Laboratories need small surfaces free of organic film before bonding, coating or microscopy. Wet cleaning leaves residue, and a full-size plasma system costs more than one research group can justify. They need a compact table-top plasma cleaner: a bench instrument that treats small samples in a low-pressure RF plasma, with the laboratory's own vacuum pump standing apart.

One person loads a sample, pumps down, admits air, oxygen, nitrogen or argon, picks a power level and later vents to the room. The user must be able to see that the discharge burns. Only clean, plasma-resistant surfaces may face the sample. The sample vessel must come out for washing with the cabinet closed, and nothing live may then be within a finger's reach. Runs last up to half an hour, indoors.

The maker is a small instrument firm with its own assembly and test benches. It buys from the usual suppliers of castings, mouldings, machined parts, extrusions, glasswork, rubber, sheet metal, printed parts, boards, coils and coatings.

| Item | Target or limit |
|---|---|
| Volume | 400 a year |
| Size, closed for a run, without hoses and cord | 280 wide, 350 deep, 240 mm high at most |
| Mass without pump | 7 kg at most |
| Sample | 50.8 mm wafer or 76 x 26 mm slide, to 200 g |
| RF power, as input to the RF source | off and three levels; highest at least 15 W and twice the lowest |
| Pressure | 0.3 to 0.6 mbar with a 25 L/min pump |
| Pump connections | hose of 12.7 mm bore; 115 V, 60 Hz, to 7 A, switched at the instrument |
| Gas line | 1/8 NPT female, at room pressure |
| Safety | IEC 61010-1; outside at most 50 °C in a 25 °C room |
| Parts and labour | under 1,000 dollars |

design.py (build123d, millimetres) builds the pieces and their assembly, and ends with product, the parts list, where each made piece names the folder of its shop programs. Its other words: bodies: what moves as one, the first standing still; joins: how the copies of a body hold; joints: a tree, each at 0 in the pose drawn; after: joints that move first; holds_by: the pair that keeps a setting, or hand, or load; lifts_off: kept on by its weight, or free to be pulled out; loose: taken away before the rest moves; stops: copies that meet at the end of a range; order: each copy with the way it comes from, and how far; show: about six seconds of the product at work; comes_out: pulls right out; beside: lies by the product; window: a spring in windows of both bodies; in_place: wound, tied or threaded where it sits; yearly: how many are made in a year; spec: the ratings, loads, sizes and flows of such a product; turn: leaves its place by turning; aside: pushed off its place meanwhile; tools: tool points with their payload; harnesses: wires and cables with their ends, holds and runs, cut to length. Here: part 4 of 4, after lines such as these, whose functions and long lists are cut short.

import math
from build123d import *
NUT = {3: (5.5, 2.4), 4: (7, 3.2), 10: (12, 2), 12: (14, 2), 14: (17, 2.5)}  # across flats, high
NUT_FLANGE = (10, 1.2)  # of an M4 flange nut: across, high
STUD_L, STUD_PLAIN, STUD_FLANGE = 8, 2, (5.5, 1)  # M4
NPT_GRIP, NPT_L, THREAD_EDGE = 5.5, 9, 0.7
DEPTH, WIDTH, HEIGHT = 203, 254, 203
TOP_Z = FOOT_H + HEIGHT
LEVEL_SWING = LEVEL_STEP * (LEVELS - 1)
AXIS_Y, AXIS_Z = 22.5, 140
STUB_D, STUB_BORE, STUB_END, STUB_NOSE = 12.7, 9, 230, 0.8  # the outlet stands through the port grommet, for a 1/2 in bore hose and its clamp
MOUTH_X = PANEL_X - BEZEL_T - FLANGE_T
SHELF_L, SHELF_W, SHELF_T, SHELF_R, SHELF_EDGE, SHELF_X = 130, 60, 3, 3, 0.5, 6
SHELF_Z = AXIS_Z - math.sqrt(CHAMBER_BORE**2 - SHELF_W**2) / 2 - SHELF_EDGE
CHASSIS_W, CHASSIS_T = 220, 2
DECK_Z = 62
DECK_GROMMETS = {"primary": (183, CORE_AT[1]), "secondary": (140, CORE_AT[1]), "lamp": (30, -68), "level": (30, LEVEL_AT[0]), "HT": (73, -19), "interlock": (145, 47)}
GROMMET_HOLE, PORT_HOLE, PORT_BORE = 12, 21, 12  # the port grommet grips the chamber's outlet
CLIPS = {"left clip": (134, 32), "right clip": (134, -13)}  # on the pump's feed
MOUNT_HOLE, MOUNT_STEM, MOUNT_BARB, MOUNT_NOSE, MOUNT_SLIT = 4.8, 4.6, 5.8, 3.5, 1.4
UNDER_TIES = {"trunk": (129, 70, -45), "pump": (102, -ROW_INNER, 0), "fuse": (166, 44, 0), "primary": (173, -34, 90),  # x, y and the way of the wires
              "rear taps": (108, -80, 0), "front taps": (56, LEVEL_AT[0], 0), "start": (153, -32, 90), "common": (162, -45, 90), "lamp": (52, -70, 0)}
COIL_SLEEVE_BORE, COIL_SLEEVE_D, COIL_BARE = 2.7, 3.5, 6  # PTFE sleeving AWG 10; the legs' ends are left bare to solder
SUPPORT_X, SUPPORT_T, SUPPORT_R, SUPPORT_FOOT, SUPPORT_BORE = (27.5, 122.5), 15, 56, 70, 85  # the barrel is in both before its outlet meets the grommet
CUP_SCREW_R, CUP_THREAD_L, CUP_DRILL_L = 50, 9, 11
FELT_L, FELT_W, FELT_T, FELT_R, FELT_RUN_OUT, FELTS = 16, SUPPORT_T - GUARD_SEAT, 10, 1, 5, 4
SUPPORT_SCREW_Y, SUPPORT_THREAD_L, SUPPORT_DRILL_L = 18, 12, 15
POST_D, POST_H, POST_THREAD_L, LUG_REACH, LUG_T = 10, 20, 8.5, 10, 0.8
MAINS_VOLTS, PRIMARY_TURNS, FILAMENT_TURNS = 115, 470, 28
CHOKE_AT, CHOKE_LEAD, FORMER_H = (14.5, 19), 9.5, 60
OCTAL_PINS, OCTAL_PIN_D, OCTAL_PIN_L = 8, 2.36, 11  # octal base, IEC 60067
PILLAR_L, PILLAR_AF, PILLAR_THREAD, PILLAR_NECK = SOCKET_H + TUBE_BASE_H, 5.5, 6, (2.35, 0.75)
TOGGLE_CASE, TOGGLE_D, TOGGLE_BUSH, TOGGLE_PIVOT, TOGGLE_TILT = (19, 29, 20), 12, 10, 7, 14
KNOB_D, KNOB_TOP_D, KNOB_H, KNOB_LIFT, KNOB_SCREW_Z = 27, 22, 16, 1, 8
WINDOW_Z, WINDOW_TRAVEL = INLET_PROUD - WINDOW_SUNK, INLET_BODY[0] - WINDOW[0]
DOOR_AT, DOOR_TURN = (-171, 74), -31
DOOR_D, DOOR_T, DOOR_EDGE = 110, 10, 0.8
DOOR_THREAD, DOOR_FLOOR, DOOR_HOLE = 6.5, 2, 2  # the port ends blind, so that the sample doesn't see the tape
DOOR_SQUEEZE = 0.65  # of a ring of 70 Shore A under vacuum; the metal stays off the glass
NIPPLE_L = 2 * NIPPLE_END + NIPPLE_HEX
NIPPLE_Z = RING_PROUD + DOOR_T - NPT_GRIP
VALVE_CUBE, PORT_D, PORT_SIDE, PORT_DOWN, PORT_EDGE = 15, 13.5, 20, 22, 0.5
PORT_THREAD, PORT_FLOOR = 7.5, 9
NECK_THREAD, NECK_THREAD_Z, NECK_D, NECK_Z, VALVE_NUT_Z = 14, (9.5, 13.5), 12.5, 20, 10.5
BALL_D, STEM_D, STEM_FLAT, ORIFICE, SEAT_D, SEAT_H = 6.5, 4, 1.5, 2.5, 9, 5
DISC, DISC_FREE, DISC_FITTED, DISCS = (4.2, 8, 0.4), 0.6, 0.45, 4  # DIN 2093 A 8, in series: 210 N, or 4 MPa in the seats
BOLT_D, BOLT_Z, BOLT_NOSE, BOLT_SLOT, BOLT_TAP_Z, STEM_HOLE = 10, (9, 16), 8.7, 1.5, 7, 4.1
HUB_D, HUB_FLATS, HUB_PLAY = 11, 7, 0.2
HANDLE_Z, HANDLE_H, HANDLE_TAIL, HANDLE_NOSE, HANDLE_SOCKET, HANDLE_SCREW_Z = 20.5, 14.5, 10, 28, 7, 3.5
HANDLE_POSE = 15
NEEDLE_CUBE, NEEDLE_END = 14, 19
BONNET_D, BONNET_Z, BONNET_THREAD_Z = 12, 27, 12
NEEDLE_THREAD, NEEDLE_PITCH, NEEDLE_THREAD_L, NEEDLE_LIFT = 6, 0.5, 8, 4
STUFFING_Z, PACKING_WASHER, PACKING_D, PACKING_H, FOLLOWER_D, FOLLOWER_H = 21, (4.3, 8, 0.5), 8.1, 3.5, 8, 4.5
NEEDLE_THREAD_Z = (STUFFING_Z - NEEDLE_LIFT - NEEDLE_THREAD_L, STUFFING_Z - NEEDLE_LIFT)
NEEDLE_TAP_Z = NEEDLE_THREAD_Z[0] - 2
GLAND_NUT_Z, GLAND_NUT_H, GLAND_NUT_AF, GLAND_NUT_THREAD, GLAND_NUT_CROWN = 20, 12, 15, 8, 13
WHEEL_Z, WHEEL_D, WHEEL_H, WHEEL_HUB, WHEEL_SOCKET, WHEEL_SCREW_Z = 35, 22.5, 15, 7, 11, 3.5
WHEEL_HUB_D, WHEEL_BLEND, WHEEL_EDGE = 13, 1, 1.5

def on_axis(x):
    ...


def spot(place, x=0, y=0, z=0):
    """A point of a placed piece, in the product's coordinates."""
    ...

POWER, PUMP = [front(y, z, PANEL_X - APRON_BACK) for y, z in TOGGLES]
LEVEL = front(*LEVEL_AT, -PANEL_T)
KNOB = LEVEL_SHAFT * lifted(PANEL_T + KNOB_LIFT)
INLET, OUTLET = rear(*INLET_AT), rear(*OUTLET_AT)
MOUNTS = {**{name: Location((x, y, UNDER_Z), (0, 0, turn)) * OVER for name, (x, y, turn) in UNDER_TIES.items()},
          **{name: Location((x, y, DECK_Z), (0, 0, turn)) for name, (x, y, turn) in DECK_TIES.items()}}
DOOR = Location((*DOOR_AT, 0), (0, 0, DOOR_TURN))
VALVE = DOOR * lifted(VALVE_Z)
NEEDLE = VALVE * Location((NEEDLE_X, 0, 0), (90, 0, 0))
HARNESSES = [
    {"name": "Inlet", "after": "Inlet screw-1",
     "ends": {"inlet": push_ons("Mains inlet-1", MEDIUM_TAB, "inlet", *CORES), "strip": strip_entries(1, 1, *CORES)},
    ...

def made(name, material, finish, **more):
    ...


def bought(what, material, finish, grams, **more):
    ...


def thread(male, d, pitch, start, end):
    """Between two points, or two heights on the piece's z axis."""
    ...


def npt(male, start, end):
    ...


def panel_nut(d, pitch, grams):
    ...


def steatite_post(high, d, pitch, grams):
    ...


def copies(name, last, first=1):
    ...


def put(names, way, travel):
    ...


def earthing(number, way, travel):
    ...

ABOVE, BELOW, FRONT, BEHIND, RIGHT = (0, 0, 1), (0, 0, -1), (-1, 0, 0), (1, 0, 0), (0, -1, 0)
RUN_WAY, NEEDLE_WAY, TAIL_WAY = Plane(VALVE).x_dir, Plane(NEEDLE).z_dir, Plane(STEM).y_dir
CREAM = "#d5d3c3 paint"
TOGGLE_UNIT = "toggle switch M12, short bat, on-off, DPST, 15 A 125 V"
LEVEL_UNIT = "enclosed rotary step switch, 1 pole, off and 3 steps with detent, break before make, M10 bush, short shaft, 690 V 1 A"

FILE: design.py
LAMP_UNIT = "square snap-in neon indicator lamp, red, 115 V 0.2 W"
INLET_UNIT = "IEC C14 inlet with RFI line filter and 10 A fuse behind a sliding window, 250 V"
FUSE_UNIT = "chassis fuse holder for 5 x 20, solder tags, 250 V 6.3 A"
INTERLOCK_UNIT = "cabinet interlock microswitch, V3 size, normally open, 16 A 250 V"
TERMINAL_UNIT = "spring terminal strip with fixing ears, 4 ways at 8 mm, four wires to AWG 16 a way, 400 V 18 A"
SOCKET_UNIT = "ceramic octal socket with board pins"
TUBE_UNIT = "power pentode EL34, octal, 800 V 25 W, filament 6.3 V"
FOOT_UNIT = "screw-on rubber foot 20 x 10 with moulded-in washer"

DOOR_SWING = DOOR_D / 2 + 5
DOOR_PIVOT = Vector(DOOR_AT[0] + DOOR_SWING, DOOR_AT[1], 0)
DOOR_CARRY = Vector(MOUTH_X + DOOR_SQUEEZE, AXIS_Y, AXIS_Z + DOOR_SWING) - DOOR_PIVOT
DOOR_ON, DOOR_OFF = {"door.slide": DOOR_CARRY.length, "door.turn": 90}, {"door.slide": 0, "door.turn": 0}
GAS, SHUT, VENT = 90 - HANDLE_POSE, -HANDLE_POSE, -90 - HANDLE_POSE
NEEDLE_OPEN = 360 * NEEDLE_LIFT / NEEDLE_PITCH
PUMP_PORT = on_axis(MOUTH_X + STUB_END)
DOOR_BODIES = {
    "door": ["Door-1", "Door O-ring-1", "Oxygen plate-1", "Nipple-1", "Valve body-1", "Valve nut-1", *copies("Port liner", 3), "Lower seat-1", "Ball seat-1", "Seat gland-1", *copies("Disc spring", DISCS), "Packing bolt-1",
             "Needle body-1", "Metering bush-1", "Stop ring-1", "Bonnet nut-1", "Packing washer-1", "Needle packing-1", "Packing follower-1", "Packing nut-1", *copies("Joint tape", 3), "Inlet tape-1"],
    "ball": ["Ball stem-1", "Handle hub-1", "Valve handle-1", "Set screw-2"],
    "needle": ["Needle-1", "Needle knob-1", "Set screw-3"],
}
LAYERS = [["Primary winding-1", "Primary wrap-1"], ["Secondary winding-1", "Secondary wrap-1", "Filament winding-1", "Outer wrap-1"]]  # in the bobbin's two chambers
PINS, CONTACTS = copies("Octal pin", OCTAL_PINS), copies("Socket contact", OCTAL_PINS)
STRIP_NUTS = {"Panel strip-1": copies("Strip nut", 2), "Panel strip-2": copies("Strip nut", 4, 3)}
PADDED = {f"Chamber support-{k + 1}": copies("Felt pad", (k + 1) * FELTS, k * FELTS + 1) for k in range(len(SUPPORT_X))}

product = {
    "name": "Compact table-top plasma cleaner",
    "yearly": 400,
    "pieces": {
        **made("Cover", "steel DC01", CREAM),
        **made("Floor", "steel DC01", CREAM),
        **made("Panel strip", "steel DC01", CREAM),
        **made("Striker", "steel DC01", CREAM),
        **made("Front panel", "aluminium 5052-H32", "black anodised"),
        **made("Chassis", "aluminium 5052-H32", "aluminium"),
        **made("Bezel", "acetal (POM)", "black plastic"),
        **made("Chamber", "borosilicate glass 3.3", "clear"),
        **made("Shelf", "borosilicate glass 3.3", "clear"),
        **made("Chamber support", "phenolic laminate", "#33241a plastic",
               threads=[*[thread(False, 4, 0.7, (s * SUPPORT_SCREW_Y, DECK_Z - AXIS_Z, 0), (s * SUPPORT_SCREW_Y, DECK_Z - AXIS_Z + SUPPORT_THREAD_L, 0)) for s in (-1, 1)],
                        *[thread(False, 3, 0.5, (s * CUP_SCREW_R, 0, -SUPPORT_T / 2), (s * CUP_SCREW_R, 0, CUP_THREAD_L - SUPPORT_T / 2)) for s in (-1, 1)]]),
        **made("Guard tube", "PC", "clear"),
        **made("Guard cup", "PC-ABS V0", "black plastic"),
        **made("Felt pad", "felt", "grey felt"),
        **made("Coil strip", "G10 laminate", "#59683f plastic"),
        **made("RF coil", "copper", "tin"),
        **made("E core", "electrical steel M400-50A", "black paint"),
        **made("I core", "electrical steel M400-50A", "black paint"),
        **made("Core frame", "steel DC01", "zinc steel"),
        **made("Primary winding", "copper winding", "copper"),
        **made("Secondary winding", "copper winding", "copper"),
        **made("Filament winding", "copper winding", "copper"),
        **made("Primary wrap", "insulation winding", "#d8b53a plastic"),
        **made("Secondary wrap", "insulation winding", "#d8b53a plastic"),
        **made("Outer wrap", "insulation winding", "#d8b53a plastic"),
        **made("Secondary margin", "insulation winding", "white plastic"),
        **made("Filament margin", "insulation winding", "white plastic"),
        **made("Choke winding", "copper winding", "copper"),
        **made("Oscillator board", "FR4", "green plastic"),
        **made("Supply board", "FR4", "green plastic"),
        **made("Tube retainer", "aluminium 5052-H32", "aluminium"),
        **made("Switch insulator", "polyester film", "white plastic"),
        **made("Door", "aluminium 6061-T6", "black anodised", threads=[npt(False, DOOR_T, DOOR_T - DOOR_THREAD)]),
        **made("Valve body", "brass C360", "nickel", threads=[
            *[npt(False, (s * PORT_SIDE, 0, 0), (s * (PORT_SIDE - PORT_THREAD), 0, 0)) for s in (-1, 1)], npt(False, -PORT_DOWN, PORT_THREAD - PORT_DOWN),
            thread(False, BOLT_D, 1, NECK_Z, BOLT_TAP_Z), thread(True, NECK_THREAD, 1, *NECK_THREAD_Z)]),
        **made("Ball stem", "stainless steel 17-4PH", "stainless steel"),
        **made("Ball seat", "PTFE", "white plastic"),
        **made("Lower seat", "PTFE", "white plastic"),
        **made("Port liner", "brass C360", "brass"),
        **made("Seat gland", "brass C360", "brass"),
        **made("Packing bolt", "brass C360", "nickel", threads=[thread(True, BOLT_D, 1, *BOLT_Z)]),

        **made("Handle hub", "brass C360", "nickel", threads=[thread(False, 3, 0.5, (0, HUB_D / 2, HANDLE_SCREW_Z), (0, STEM_D / 2, HANDLE_SCREW_Z))]),
        **made("Valve handle", "PA12", "black plastic"),
        **made("Needle body", "brass C360", "nickel", threads=[
            *[npt(True, (s * NEEDLE_END, 0, 0), (s * (NEEDLE_END - NPT_L), 0, 0)) for s in (-1, 1)], thread(True, BONNET_D, 1, BONNET_Z, BONNET_THREAD_Z),
            thread(False, NEEDLE_THREAD, NEEDLE_PITCH, STUFFING_Z, NEEDLE_TAP_Z)]),
        **made("Needle", "stainless steel 17-4PH", "stainless steel", threads=[thread(True, NEEDLE_THREAD, NEEDLE_PITCH, *NEEDLE_THREAD_Z)]),
        **made("Metering bush", "UHMW-PE", "white plastic"),
        **made("Stop ring", "brass C360", "brass"),
        **made("Needle packing", "PTFE", "white plastic"),
        **made("Packing follower", "brass C360", "brass"),
        **made("Packing nut", "brass C360", "nickel", threads=[thread(False, BONNET_D, 1, 0, GLAND_NUT_THREAD)]),
        **made("Needle knob", "aluminium 6061-T6", "black anodised", threads=[thread(False, 3, 0.5, (0, -WHEEL_HUB_D / 2, WHEEL_SCREW_Z), (0, -STEM_D / 2, WHEEL_SCREW_Z))]),

        "Foot": bought(FOOT_UNIT, "rubber", "black rubber", 2.8),
        "Foot washer": bought(FOOT_UNIT, "zinc steel", "zinc steel", 0.6),
        "Port grommet": bought(f"push-in rubber grommet, hole {PORT_HOLE}, bore {PORT_BORE}", "rubber", "black rubber", 2.8, flexible=True),
        "Deck grommet": bought("push-in rubber grommet, hole 12, bore 8", "rubber", "black rubber", 0.9, flexible=True),
        "Coil sleeve": bought(f"PTFE sleeving AWG 10, standard wall, {COIL_SLEEVE_BORE} x {COIL_SLEEVE_D}, 2.9 m", "PTFE", "clear", 25, flexible=True),
        "Coil post": steatite_post(POST_H, 4, 0.7, 4),
        "Choke former": steatite_post(FORMER_H, 3, 0.5, 12),
        "Coil lug": bought("double-ended solder tag M4, eyes 2.7", "copper, tinned", "tin", 0.9),
        "Bobbin": bought("two-chamber coil former for EI 84 laminations, stack 28", "PA6-GF30", "black plastic", 19),
        "Bridge rectifier": bought("single-phase bridge rectifier block 28.5 x 28.5, push-on tabs, insulated base, 1600 V 25 A", "epoxy, on aluminium", "black plastic", 20),
        "Tube socket": bought(SOCKET_UNIT, "steatite", "white plastic", 13),
        "Socket contact": bought(SOCKET_UNIT, "phosphor bronze", "tin", 0.5, flexible=True),
        "Pentode": bought(TUBE_UNIT, "glass", "clear", 19),
        "Pentode anode": bought(TUBE_UNIT, "nickel", "blackened steel", 16),
        "Pentode mica": bought(TUBE_UNIT, "mica", "white plastic", 0.5),
        "Octal base": bought(TUBE_UNIT, "bakelite", "black plastic", 12),
        "Octal pin": bought(TUBE_UNIT, "brass", "nickel", 0.3),
        "Retainer pillar": bought("male-female hexagon standoff M3 x 30 + 6, 5.5 across flats, brass", "brass", "brass", 6.7,
                                  threads=[thread(True, 3, 0.5, -PILLAR_NECK[1], -PILLAR_THREAD), thread(False, 3, 0.5, PILLAR_L, PILLAR_L - PILLAR_THREAD)]),
        "Toggle body": bought(TOGGLE_UNIT, "thermoset plastic", "nickel", 23, threads=[thread(True, TOGGLE_D, 1, 0.5, TOGGLE_BUSH)]),
        "Toggle lever": bought(TOGGLE_UNIT, "brass", "chrome", 4),
        "Lamp body": bought(LAMP_UNIT, "PA6", "black plastic", 4),
        "Lamp lens": bought(LAMP_UNIT, "PC", "#b5121f plastic", 0.6),
        "Level switch": bought(LEVEL_UNIT, "PA6", "black plastic", 30, threads=[thread(True, 10, 0.75, 0.5, 6)]),
        "Level shaft": bought(LEVEL_UNIT, "PA6", "white plastic", 0.7),
        "Level knob": bought("skirted pointer knob 27 x 16 for a 6 mm shaft, tapped M3", "bakelite", "#26262a plastic", 8,
                             threads=[thread(False, 3, 0.5, (0, -KNOB_TOP_D / 2, KNOB_SCREW_Z), (0, -3, KNOB_SCREW_Z))]),
        "Mains inlet": bought(INLET_UNIT, "PA6", "black plastic", 47),
        "Inlet prong": bought(INLET_UNIT, "brass", "nickel", 0.8),
        "Earth prong": bought(INLET_UNIT, "brass", "nickel", 1),
        "Inlet clip": bought(INLET_UNIT, "phosphor bronze", "tin", 0.4, flexible=True),
        "Mains fuse": bought("cartridge fuse 5 x 20, time-lag, 10 A 250 V", "ceramic, with brass caps", "nickel", 1.2),
        "Filter can": bought(INLET_UNIT, "steel, tinned", "tin", 12),
        "Inlet window": bought(INLET_UNIT, "PC", "#9aa0a0 plastic", 0.7),
        "Pump outlet": bought("snap-in outlet NEMA 5-15R, 15 A 125 V", "PA6", "#cfcfc8 plastic", 12),
        "Rating plate": bought("self-adhesive foil plate 42 x 22", "aluminium", "aluminium", 0.7),
        "Oxygen plate": bought("self-adhesive foil plate 36 x 14", "aluminium", "aluminium", 0.4),
        "Interlock switch": bought(INTERLOCK_UNIT, "PBT", "black plastic", 6.1),
        "Interlock plunger": bought(INTERLOCK_UNIT, "PBT", "red plastic", 0.1),
        "Terminal housing": bought(TERMINAL_UNIT, "PA6", "grey plastic", 9),
        "Terminal clamp": bought(TERMINAL_UNIT, "brass", "brass", 1.3),
        "Fuse block": bought(FUSE_UNIT, "PBT", "black plastic", 1.7),
        "Fuse clip": bought(FUSE_UNIT, "phosphor bronze", "tin", 0.5, flexible=True),
        "Primary fuse": bought("cartridge fuse 5 x 20, time-lag, 630 mA 250 V", "glass, with brass caps", "nickel", 1),
        "Harness clip": bought("nylon P-clip 6 mm, 10 wide, M4, black", "PA6", "black plastic", 0.65, flexible=True),
        "Tie mount": bought(f"push-in cable tie mount, hole {MOUNT_HOLE}, {CHASSIS_T} mm panel, for ties to 4.8 wide", "PA6 V0", "white plastic", 0.45, flexible=True),  # its split barb springs through the hole
        "Earth terminal": bought("bare crimp ring terminal M4 for AWG 16 to 14", "copper, tinned", "tin", 0.7),
        **dict.fromkeys(["Earth washer", "Frame washer"], bought("toothed lock washer M4, 4.3 x 8 x 0.5", "spring steel", "zinc steel", 0.1)),
        **dict.fromkeys(["Panel stud", "Apron stud"], bought("weld stud M4 x 8, ISO 13918 PT, AlMg3", "aluminium", "aluminium", 0.3, threads=[thread(True, 4, 0.7, STUD_PLAIN, STUD_L)])),
        "Cover stud": bought("weld stud M4 x 8, ISO 13918 PT, steel 4.8, copper plated", "steel", "copper", 0.9, threads=[thread(True, 4, 0.7, STUD_PLAIN, STUD_L)]),
        "Nipple": bought("hexagon nipple 1/8 NPT x 28", "stainless steel 316", "stainless steel", 15, threads=[npt(True, 0, NPT_L), npt(True, NIPPLE_L, NIPPLE_L - NPT_L)]),
        "Joint tape": bought("PTFE sealing tape, two turns in a pipe joint", "PTFE", "white plastic", 0.05),
        "Inlet tape": bought("PTFE sealing tape, two turns on an open end", "PTFE", "white plastic", 0.1),
        "Door O-ring": {"bought": "ORING 83x3.5", "material": "rubber FKM"},
        "Toggle nut": panel_nut(12, 1, 1.1),
        "Bonnet nut": panel_nut(12, 1, 1.1),
        "Valve nut": panel_nut(14, 1, 2.3),
        "Level nut": panel_nut(10, 0.75, 0.8),
        "Panel screw": {"bought": "ISO7045 M3x6", "finish": "blackened steel"},
        "Earth screw": {"bought": "ISO7045 M4x8", "finish": "blackened steel"},
        "Bezel screw": {"bought": "ISO7045 M3x14", "finish": "stainless steel"},
        "Apron nut": bought("serrated flange nut M4, DIN 6923, zinc plated", "steel", "zinc steel", 1.3, threads=[thread(False, 4, 0.7, 0, NUT_FLANGE[1] + NUT[4][1])]),
        "Disc spring": bought(f"disc spring DIN 2093 A, 8 x 4.2 x 0.4, free height {DISC_FREE}, 210 N", "spring steel 51CrV4", "blackened steel", 0.11, flexible=True),
        "Packing washer": bought("small washer 4.3 x 8 x 0.5, stainless", "stainless steel 316", "stainless steel", 0.15),
        **{name: {"bought": size} for size, names in {
            "ISO7045 M2.5x6": ["Block screw"], "ISO7045 M3x6": ["Board screw", "Retainer screw"], "ISO7045 M3x8": ["Former screw", "Terminal screw"],
            "ISO7380 M3x6": ["Lip screw"], "ISO10642 M3x8": ["Inlet screw"], "ISO7045 M3x10": ["Cup screw"],
            "ISO7045 M3x16": ["Interlock screw"], "ISO7045 M4x8": ["Foot screw", "Post screw", "Frame screw", "Clip screw"],
            "ISO7045 M4x12": ["Support screw"], "ISO7045 M4x16": ["Bridge screw"], "ISO7045 M4x40": ["Core bolt"], "ISO4026 M3x5": ["Set screw"],
            "ISO4032 M3": ["Bezel nut", "Interlock nut"], "ISO4032 M4": ["Earth nut"], "ISO10511 M4": ["Core nut"],
            "ISO7089 M3": ["Bezel washer", "Interlock washer", "Cup washer"], "ISO7089 M4": ["Core washer", "Clip washer", "Bridge washer"],
            "CLINCH M2.5": ["Block nut"], "CLINCH M3": ["Lip nut", "Inlet nut", "Strip nut", "Terminal nut"], "CLINCH M4": ["Foot nut", "Frame nut", "Clip nut", "Bridge nut"],
            "STANDOFF M3x12": ["Standoff"]}.items() for name in names},
    },
    "bodies": {
        "frame": [],
        "chamber": ["Chamber-1"],
        "shelf": ["Shelf-1"],
        "power lever": ["Toggle lever-1"],
        "pump lever": ["Toggle lever-2"],
        "level knob": ["Level shaft-1", "Level knob-1", "Set screw-1"],
        "window": ["Inlet window-1"],
        **DOOR_BODIES,
    },
    "beside": ["Door-1", "Door O-ring-1"],
    "joins": [
        *[[name, "Cover-1", "weld"] for name in ["Floor-1", "Striker-1", *copies("Panel strip", 2)]],
        *[[name, "Front panel-1", "weld"] for name in ["Panel stud-1", *copies("Apron stud", 4)]],  # by capacitor discharge
        ["Cover stud-1", "Cover-1", "weld"],  # likewise, which leaves the outside unmarked
        *[[name, "Floor-1", "press"] for name in copies("Foot nut", 4)],
        *[[nut, name, "press"] for name, nuts in STRIP_NUTS.items() for nut in nuts],
        *[[name, "Chassis-1", "press"] for name in ["Lip nut-1", "Block nut-1", "Bridge nut-1"] + copies("Inlet nut", 2) + copies("Clip nut", len(CLIPS)) + copies("Terminal nut", 2) + copies("Standoff", 8)],
        *[[name, "Core frame-2", "press"] for name in copies("Frame nut", 2)],
        *[[name, "Core frame-1", "press"] for name in copies("Frame nut", 4, 3)],
        ["Port grommet-1", "Cover-1", "snap"],
        *[[name, "Chassis-1", "snap"] for name in ["Pump outlet-1", *copies("Deck grommet", len(DECK_GROMMETS)), *copies("Tie mount", len(MOUNTS))]],
        *[[name, "Front panel-1", "snap"] for name in copies("Lamp body", 2)],
        ["Rating plate-1", "Chassis-1", "glue"],
        ["Oxygen plate-1", "Door-1", "glue"],
        *[[strip, name, "glue"] for strip in copies("Coil strip", 2) for name in copies("Chamber support", 2)],  # epoxy
        *[["RF coil-1", name, "solder"] for name in copies("Coil lug", 2)],
        *[[pad, name, "glue"] for name, pads in PADDED.items() for pad in pads],
        *[["Primary fuse-1", name, "snap"] for name in copies("Fuse clip", 2)],
        *[["Mains fuse-1", name, "snap"] for name in copies("Inlet clip", 2)],
        *[[outer, inner, "glue"] for names in LAYERS for inner, outer in zip(["Bobbin-1", *names], names)],  # varnish
        *[[name, inner, "glue"] for kind, inner in (("Secondary", "Bobbin-1"), ("Filament", "Secondary wrap-1")) for name in copies(f"{kind} margin", 2)],  # varnish
        ["E core-1", "I core-1", "glue"],  # epoxy on the ground faces, cured in a clamp to a film of 0.02: 0.06 A of magnetising current
        ["Bobbin-1", "I core-1", "glue"],  # varnish
        ["Choke winding-1", "Choke former-1", "glue"],  # varnish
        *[[name, "Oscillator board-1", "solder"] for name in CONTACTS],
        *[[pin, contact, "press"] for pin, contact in zip(PINS, CONTACTS)],
        *[[name, "Valve body-1", "press"] for name in copies("Port liner", 3)],
        *[[name, "Needle body-1", "press"] for name in ("Metering bush-1", "Stop ring-1")],
        ["Handle hub-1", "Valve handle-1", "glue"],
        *[[name, "Nipple-1", "linked"] for name in copies("Joint tape", 2)],
        *[[name, "Needle body-1", "linked"] for name in ("Joint tape-3", "Inlet tape-1")],
    ],
    "joints": [
        {"name": "door", "type": "turn-slide", "on": "frame", "moves": "door", "at": list(DOOR_PIVOT), "axis": list(DOOR_CARRY.normalized()), "about": [0, -1, 0],
         "range": {"slide": [0, DOOR_CARRY.length], "turn": [0, 90]}, "loose": True},
        {"name": "valve", "type": "hinge", "on": "door", "moves": "ball", "at": spot(VALVE), "axis": ABOVE, "range": [VENT, GAS], "holds_by": ["Ball seat-1", "Ball stem-1"]},
        {"name": "needle", "type": "screw", "on": "door", "moves": "needle", "at": spot(NEEDLE), "axis": list(NEEDLE_WAY), "pitch": NEEDLE_PITCH, "range": [0, NEEDLE_OPEN],
         "holds_by": ["Needle packing-1", "Needle-1"]},
        {"name": "chamber", "type": "slide", "on": "frame", "moves": "chamber", "at": spot(on_axis(MOUTH_X)), "axis": FRONT, "range": [0, STUB_END], "comes_out": True,
         "after": DOOR_OFF, "holds_by": ["Felt pad-1", "Chamber-1"]},  # in use the pump hose, clamped on behind the grommet, must come off first
        {"name": "shelf", "type": "slide", "on": "chamber", "moves": "shelf", "at": [SHELF_X, AXIS_Y, SHELF_Z], "axis": FRONT, "range": [0, 150], "comes_out": True, "lifts_off": True,
         "after": DOOR_OFF},
        *[{"name": name, "type": "hinge", "on": "frame", "moves": f"{name} lever", "at": spot(place, z=TOGGLE_PIVOT), "axis": [0, 1, 0], "range": [0, 2 * TOGGLE_TILT],
           "holds_by": [f"Toggle body-{k}", f"Toggle lever-{k}"]} for k, name, place in ((1, "power", POWER), (2, "pump", PUMP))],
        {"name": "level", "type": "hinge", "on": "frame", "moves": "level knob", "at": spot(LEVEL), "axis": BEHIND, "range": [0, LEVEL_SWING], "holds_by": ["Level switch-1", "Level shaft-1"]},
        {"name": "window", "type": "slide", "on": "frame", "moves": "window", "at": spot(INLET, z=WINDOW_Z), "axis": [0, 1, 0], "range": [0, WINDOW_TRAVEL]},
    ],
    "stops": [
        *[{"joint": "valve", "at": end, "between": ["Handle hub-1", "Valve body-1"]} for end in (VENT, GAS)],
        {"joint": "needle", "at": 0, "between": ["Needle-1", "Stop ring-1"]},
        {"joint": "needle", "at": NEEDLE_OPEN, "between": ["Needle-1", "Packing washer-1"]},
        {"joint": "chamber", "at": 0, "between": ["Chamber-1", "Bezel-1"]},
        *[{"joint": "window", "at": end, "between": ["Inlet window-1", "Mains inlet-1"]} for end in (0, WINDOW_TRAVEL)],
    ],
    "tools": [{"on": "Shelf-1", "at": [SHELF_X + SHELF_L / 2, AXIS_Y, SHELF_Z + SHELF_T], "payload_kg": 0.2}],
    "harnesses": HARNESSES,
    "order": [
        {"put": ["Floor-1"]},
        put(copies("Foot nut", 4), ABOVE, 20),
        *[{"group": name, "steps": [{"put": [strip]}, put(nuts, BEHIND, 20)]} for name, (strip, nuts) in zip(("right strip", "left strip"), STRIP_NUTS.items())],
        {"group": "cover", "steps": [{"put": ["Cover-1"]}, put("@right strip", FRONT, 40), put("@left strip", FRONT, 40), put("Striker-1", BELOW, 100), put("Cover stud-1", RIGHT, 20)]},
        put("@cover", ABOVE, 30),  # the cabinet is now welded and coated, with its threads and the earth stud's seat masked
        *[put([f"Foot-{k}", f"Foot washer-{k}"], BELOW, 15) for k in range(1, 5)],
        put(copies("Foot screw", 4), BELOW, 20),
        put("Port grommet-1", BEHIND, 15),
        *[{"put": [f"Earth {name}-6"], "path": [[0, -30, 0], [-120, 0, 0]]} for name in ("washer", "terminal", "nut")],

        {"group": "transformer", "steps": [
            {"put": ["Bobbin-1"]},
            *[{"put": names, "in_place": "wound"} for names in (
                ["Primary winding-1"], ["Primary wrap-1"], copies("Secondary margin", 2), ["Secondary winding-1"], ["Secondary wrap-1"],
                copies("Filament margin", 2), ["Filament winding-1"], ["Outer wrap-1"])],
            put("E core-1", ABOVE, 50), put("I core-1", BELOW, 20),
            {"group": "rear frame", "steps": [{"put": ["Core frame-1"]}, put(copies("Frame nut", 4, 3), ABOVE, 80)]},
            {"group": "front frame", "steps": [{"put": ["Core frame-2"]}, put(copies("Frame nut", 2), ABOVE, 80)]},
            put("@rear frame", BEHIND, 20), put("@front frame", FRONT, 20),
            put(copies("Core bolt", 4), FRONT, 60), put(copies("Core washer", 4), BEHIND, 25), put(copies("Core nut", 4), BEHIND, 25)]},
        *[{"group": name, "steps": [{"put": [support]}, put(pads, FRONT, 20)]} for name, (support, pads) in zip(("front support", "rear support"), PADDED.items())],
        {"group": "coil", "steps": [
            {"put": ["RF coil-1"]}, {"put": ["Coil sleeve-1"], "in_place": "threaded"}, put("Guard tube-1", FRONT, 90), put("Coil strip-1", ABOVE, 10), put("Coil strip-2", BELOW, 20),
            put("@front support", FRONT, 15), put("@rear support", BEHIND, 15),
            put("Guard cup-1", BEHIND, 15), *[put(copies(name, 2), BEHIND, 75) for name in ("Cup washer", "Cup screw")]]},
        {"group": "choke", "steps": [{"put": ["Choke former-1"]}, {"put": ["Choke winding-1"], "in_place": "wound"}]},
        {"group": "oscillator", "steps": [
            {"put": ["Oscillator board-1"]}, put(["Tube socket-1", *CONTACTS], ABOVE, 10), put("@choke", ABOVE, 20), put("Former screw-1", BELOW, 15)]},
        {"group": "supply", "steps": [{"put": ["Supply board-1"]}]},  # its five leads are soldered in on the bench
        {"group": "inlet", "steps": [
            {"put": ["Mains inlet-1", "Filter can-1", "Earth prong-1", *copies("Inlet prong", 2), *copies("Inlet clip", 2), "Inlet window-1"]},
            {**put("Mains fuse-1", BEHIND, 20), "aside": {"Inlet window-1": [0, WINDOW_TRAVEL, 0]}}]},
        {"group": "panel", "steps": [
            {"put": ["Front panel-1"]}, put(["Panel stud-1", *copies("Apron stud", 4)], BEHIND, 10), *earthing(5, BEHIND, 15), put("Bezel-1", FRONT, 10), put(copies("Bezel screw", 4), FRONT, 25),
            put(copies("Bezel washer", 4), BEHIND, 10), put(copies("Bezel nut", 4), BEHIND, 10),
            put(["Level switch-1", "Level shaft-1"], BEHIND, 25), put("Level nut-1", FRONT, 20), put("Level knob-1", FRONT, 20), put("Set screw-1", -Plane(KNOB).y_dir, 20)]},
        {"group": "drawer", "steps": [
            {"put": ["Chassis-1"]},
            put(["Lip nut-1", *copies("Inlet nut", 2)], FRONT, 10), put(copies("Standoff", 4), BELOW, 65),
            put(["Block nut-1", "Bridge nut-1"] + copies("Clip nut", len(CLIPS)) + copies("Terminal nut", 2) + copies("Standoff", 8, 5), ABOVE, 15), put(copies("Deck grommet", len(DECK_GROMMETS)), ABOVE, 15),
            put("@transformer", ABOVE, 20), *[put(copies(name, 4), BELOW, 60) for name in ("Frame washer", "Frame screw")],
            put("Earth screw-1", ABOVE, 90), *earthing(1, BELOW, 55), put(copies("Earth screw", 4, 3), BELOW, 60),
            put(copies("Coil post", 2), ABOVE, 15), put(copies("Post screw", 2), BELOW, 60), put(copies("Coil lug", 2), ABOVE, 10), put(copies("Post screw", 4, 3), ABOVE, 15),
            put("Earth screw-2", BEHIND, 15), *earthing(2, FRONT, 15),
            put("Switch insulator-1", ABOVE, 140), put(["Interlock switch-1", "Interlock plunger-1"], ABOVE, 140), put(copies("Interlock screw", 2), ABOVE, 140),
            *[put(copies(name, 2), BELOW, 55) for name in ("Interlock washer", "Interlock nut")],
            put(copies("Tie mount", len(UNDER_TIES)), BELOW, 55), put(copies("Tie mount", len(MOUNTS), len(UNDER_TIES) + 1), ABOVE, 15),
            put("@oscillator", ABOVE, 130), put(copies("Board screw", 2) + copies("Retainer pillar", 2), ABOVE, 130),
            put("@coil", ABOVE, 80), put(copies("Support screw", 4), BELOW, 65),
            put(["Fuse block-1", *copies("Fuse clip", 2)], BELOW, 55), put("Block screw-1", BELOW, 55), put("Primary fuse-1", BELOW, 55),
            *[put(f"Bridge {name}-1", BELOW, 55) for name in ("rectifier", "washer", "screw")],
            put(["Terminal housing-1", *copies("Terminal clamp", 4)], BELOW, 55), put(copies("Terminal screw", 2), BELOW, 55),
            put("@inlet", BEHIND, 60), put(copies("Inlet screw", 2), BEHIND, 15),
            put("Pump outlet-1", BEHIND, 40), put("Rating plate-1", BEHIND, 10),
            put(["Octal base-1", "Pentode-1", "Pentode anode-1", *copies("Pentode mica", 2), *PINS], ABOVE, 125),
            put("Tube retainer-1", ABOVE, 100), put(copies("Retainer screw", 2), ABOVE, 100),
            put("@supply", BELOW, 45), put(copies("Board screw", 6, 3), BELOW, 45),
            *[put([f"Toggle body-{k}", f"Toggle lever-{k}"], BEHIND, 30) for k in (1, 2)],
            put("@panel", FRONT, 50), put(copies("Apron nut", 4), BEHIND, 10), put(copies("Toggle nut", 2), FRONT, 25),
            *[put([f"Lamp body-{k}", f"Lamp lens-{k}"], FRONT, 55) for k in (1, 2)],
            *[put(copies(name, len(CLIPS)), BELOW, 55) for name in ("Harness clip", "Clip washer", "Clip screw")],
            *earthing(3, ABOVE, 155), *earthing(4, ABOVE, 155)]},  # the last with the chassis standing before the cabinet
        put("@drawer", FRONT, 215),
        put(copies("Panel screw", 4), FRONT, 35),
        put("Lip screw-1", BEHIND, 15),
        put("Chamber-1", FRONT, 195),
        put("Shelf-1", FRONT, 150),

        {"group": "needle valve", "steps": [
            {"put": ["Needle body-1"]}, put("Metering bush-1", NEEDLE_WAY, 35), put("Stop ring-1", NEEDLE_WAY, 35),  # on a stepped punch
            *[put(name, NEEDLE_WAY, 45) for name in ("Bonnet nut-1", "Needle-1", "Packing washer-1", "Needle packing-1", "Packing follower-1", "Packing nut-1", "Needle knob-1")],
            put("Set screw-3", BELOW, 15), {"put": ["Joint tape-3", "Inlet tape-1"], "in_place": "wound"}]},
        {"group": "handle", "steps": [{"put": ["Valve handle-1"]}, put("Handle hub-1", BELOW, 15)]},
        {"group": "nipple", "steps": [{"put": ["Nipple-1"]}, {"put": copies("Joint tape", 2), "in_place": "wound"}]},
        {"group": "valves", "steps": [
            {"put": ["Valve body-1"]},
            put("Valve nut-1", ABOVE, 35), put("Port liner-1", BELOW, 25), put("Lower seat-1", ABOVE, 35),
            put("Port liner-2", RUN_WAY, 25), put("Port liner-3", -RUN_WAY, 25),  # along a pin through both ports, which lines up the seat's groove
            *[put(name, ABOVE, 35) for name in ("Ball stem-1", "Ball seat-1", "Seat gland-1", *copies("Disc spring", DISCS), "Packing bolt-1")],
            put("@handle", ABOVE, 15), put("Set screw-2", TAIL_WAY, 15),
            put("@needle valve", RUN_WAY, 15), put("@nipple", BELOW, 15)]},
        {"group": "door", "steps": [{"put": ["Door-1"]}, put("Door O-ring-1", BELOW, 10), put("Oxygen plate-1", ABOVE, 10), put("@valves", ABOVE, 15)]},
        put("@door", ABOVE, 20),
    ],
    "show": [
        {"move": {"shelf": 80, "power": 2 * TOGGLE_TILT}, "seconds": 0.6},
        {"move": {"shelf": 0, "valve": SHUT}, "seconds": 0.6},
        {"move": {"door.slide": 0.75 * DOOR_CARRY.length, "door.turn": 45}, "seconds": 0.8},
        {"move": DOOR_ON, "seconds": 0.6},
        {"move": {"pump": 2 * TOGGLE_TILT}, "seconds": 0.3},
        {"move": {"valve": GAS, "needle": NEEDLE_OPEN / 6}, "seconds": 0.9},
        {"move": {"level": LEVEL_SWING}, "seconds": 0.5},
        {"light": True, "seconds": 1},
        {"move": {"level": 0, "needle": 0, "pump": 0}, "seconds": 0.6},
        {"move": {"valve": VENT}, "seconds": 0.6},
    ],
    "spec": {
        "size": [None, WIDTH, TOP_Z],
        "grams": 5930,
        "volts": MAINS_VOLTS, "watts": 100,
        "hot": {"Pentode-1": 180},
        "vacuum": ["Chamber-1", "Door-1", "Nipple-1", "Valve body-1", "Needle body-1"], "mbar": 0.27,
        "wetted": ["Chamber-1", "Shelf-1", "Door-1", "Door O-ring-1", "Nipple-1"], "meets": ["O2 plasma"],
        "wafer": 50.8,  # the largest that the shelf takes
        "loads": [{"in": "Chamber-1", "bar": -1}],
        "mates": [
            ["Chamber-1", "tube 12.7", spot(PUMP_PORT), BEHIND],
            ["Needle body-1", "1/8 NPT", spot(NEEDLE, NEEDLE_END), list(RUN_WAY)],
            ["Valve body-1", "1/8 NPT", spot(VALVE, -PORT_SIDE), list(-RUN_WAY)],
        ],
        "flows": [  # the 1 bar across the valves is that from the room to the vacuum; nothing is above the room's pressure
            {"of": "nitrogen", "bar": 1, "in": spot(NEEDLE, NEEDLE_END - 1), "out": spot(DOOR, z=NIPPLE_Z + 1), "bore": 1.5,
             "open": {"valve": GAS, "needle": NEEDLE_OPEN}, "shut": {"valve": SHUT, "needle": 0}},
            {"of": "air", "bar": 1, "in": spot(VALVE, -PORT_FLOOR - 1), "out": spot(DOOR, z=NIPPLE_Z + 1), "bore": 2,
             "open": {"valve": VENT}, "shut": {"valve": SHUT}},
            {"of": "air", "bar": -1, "in": spot(on_axis(MOUTH_X + 2)), "out": spot(PUMP_PORT, z=-2), "bore": 8},
        ],
    },
}
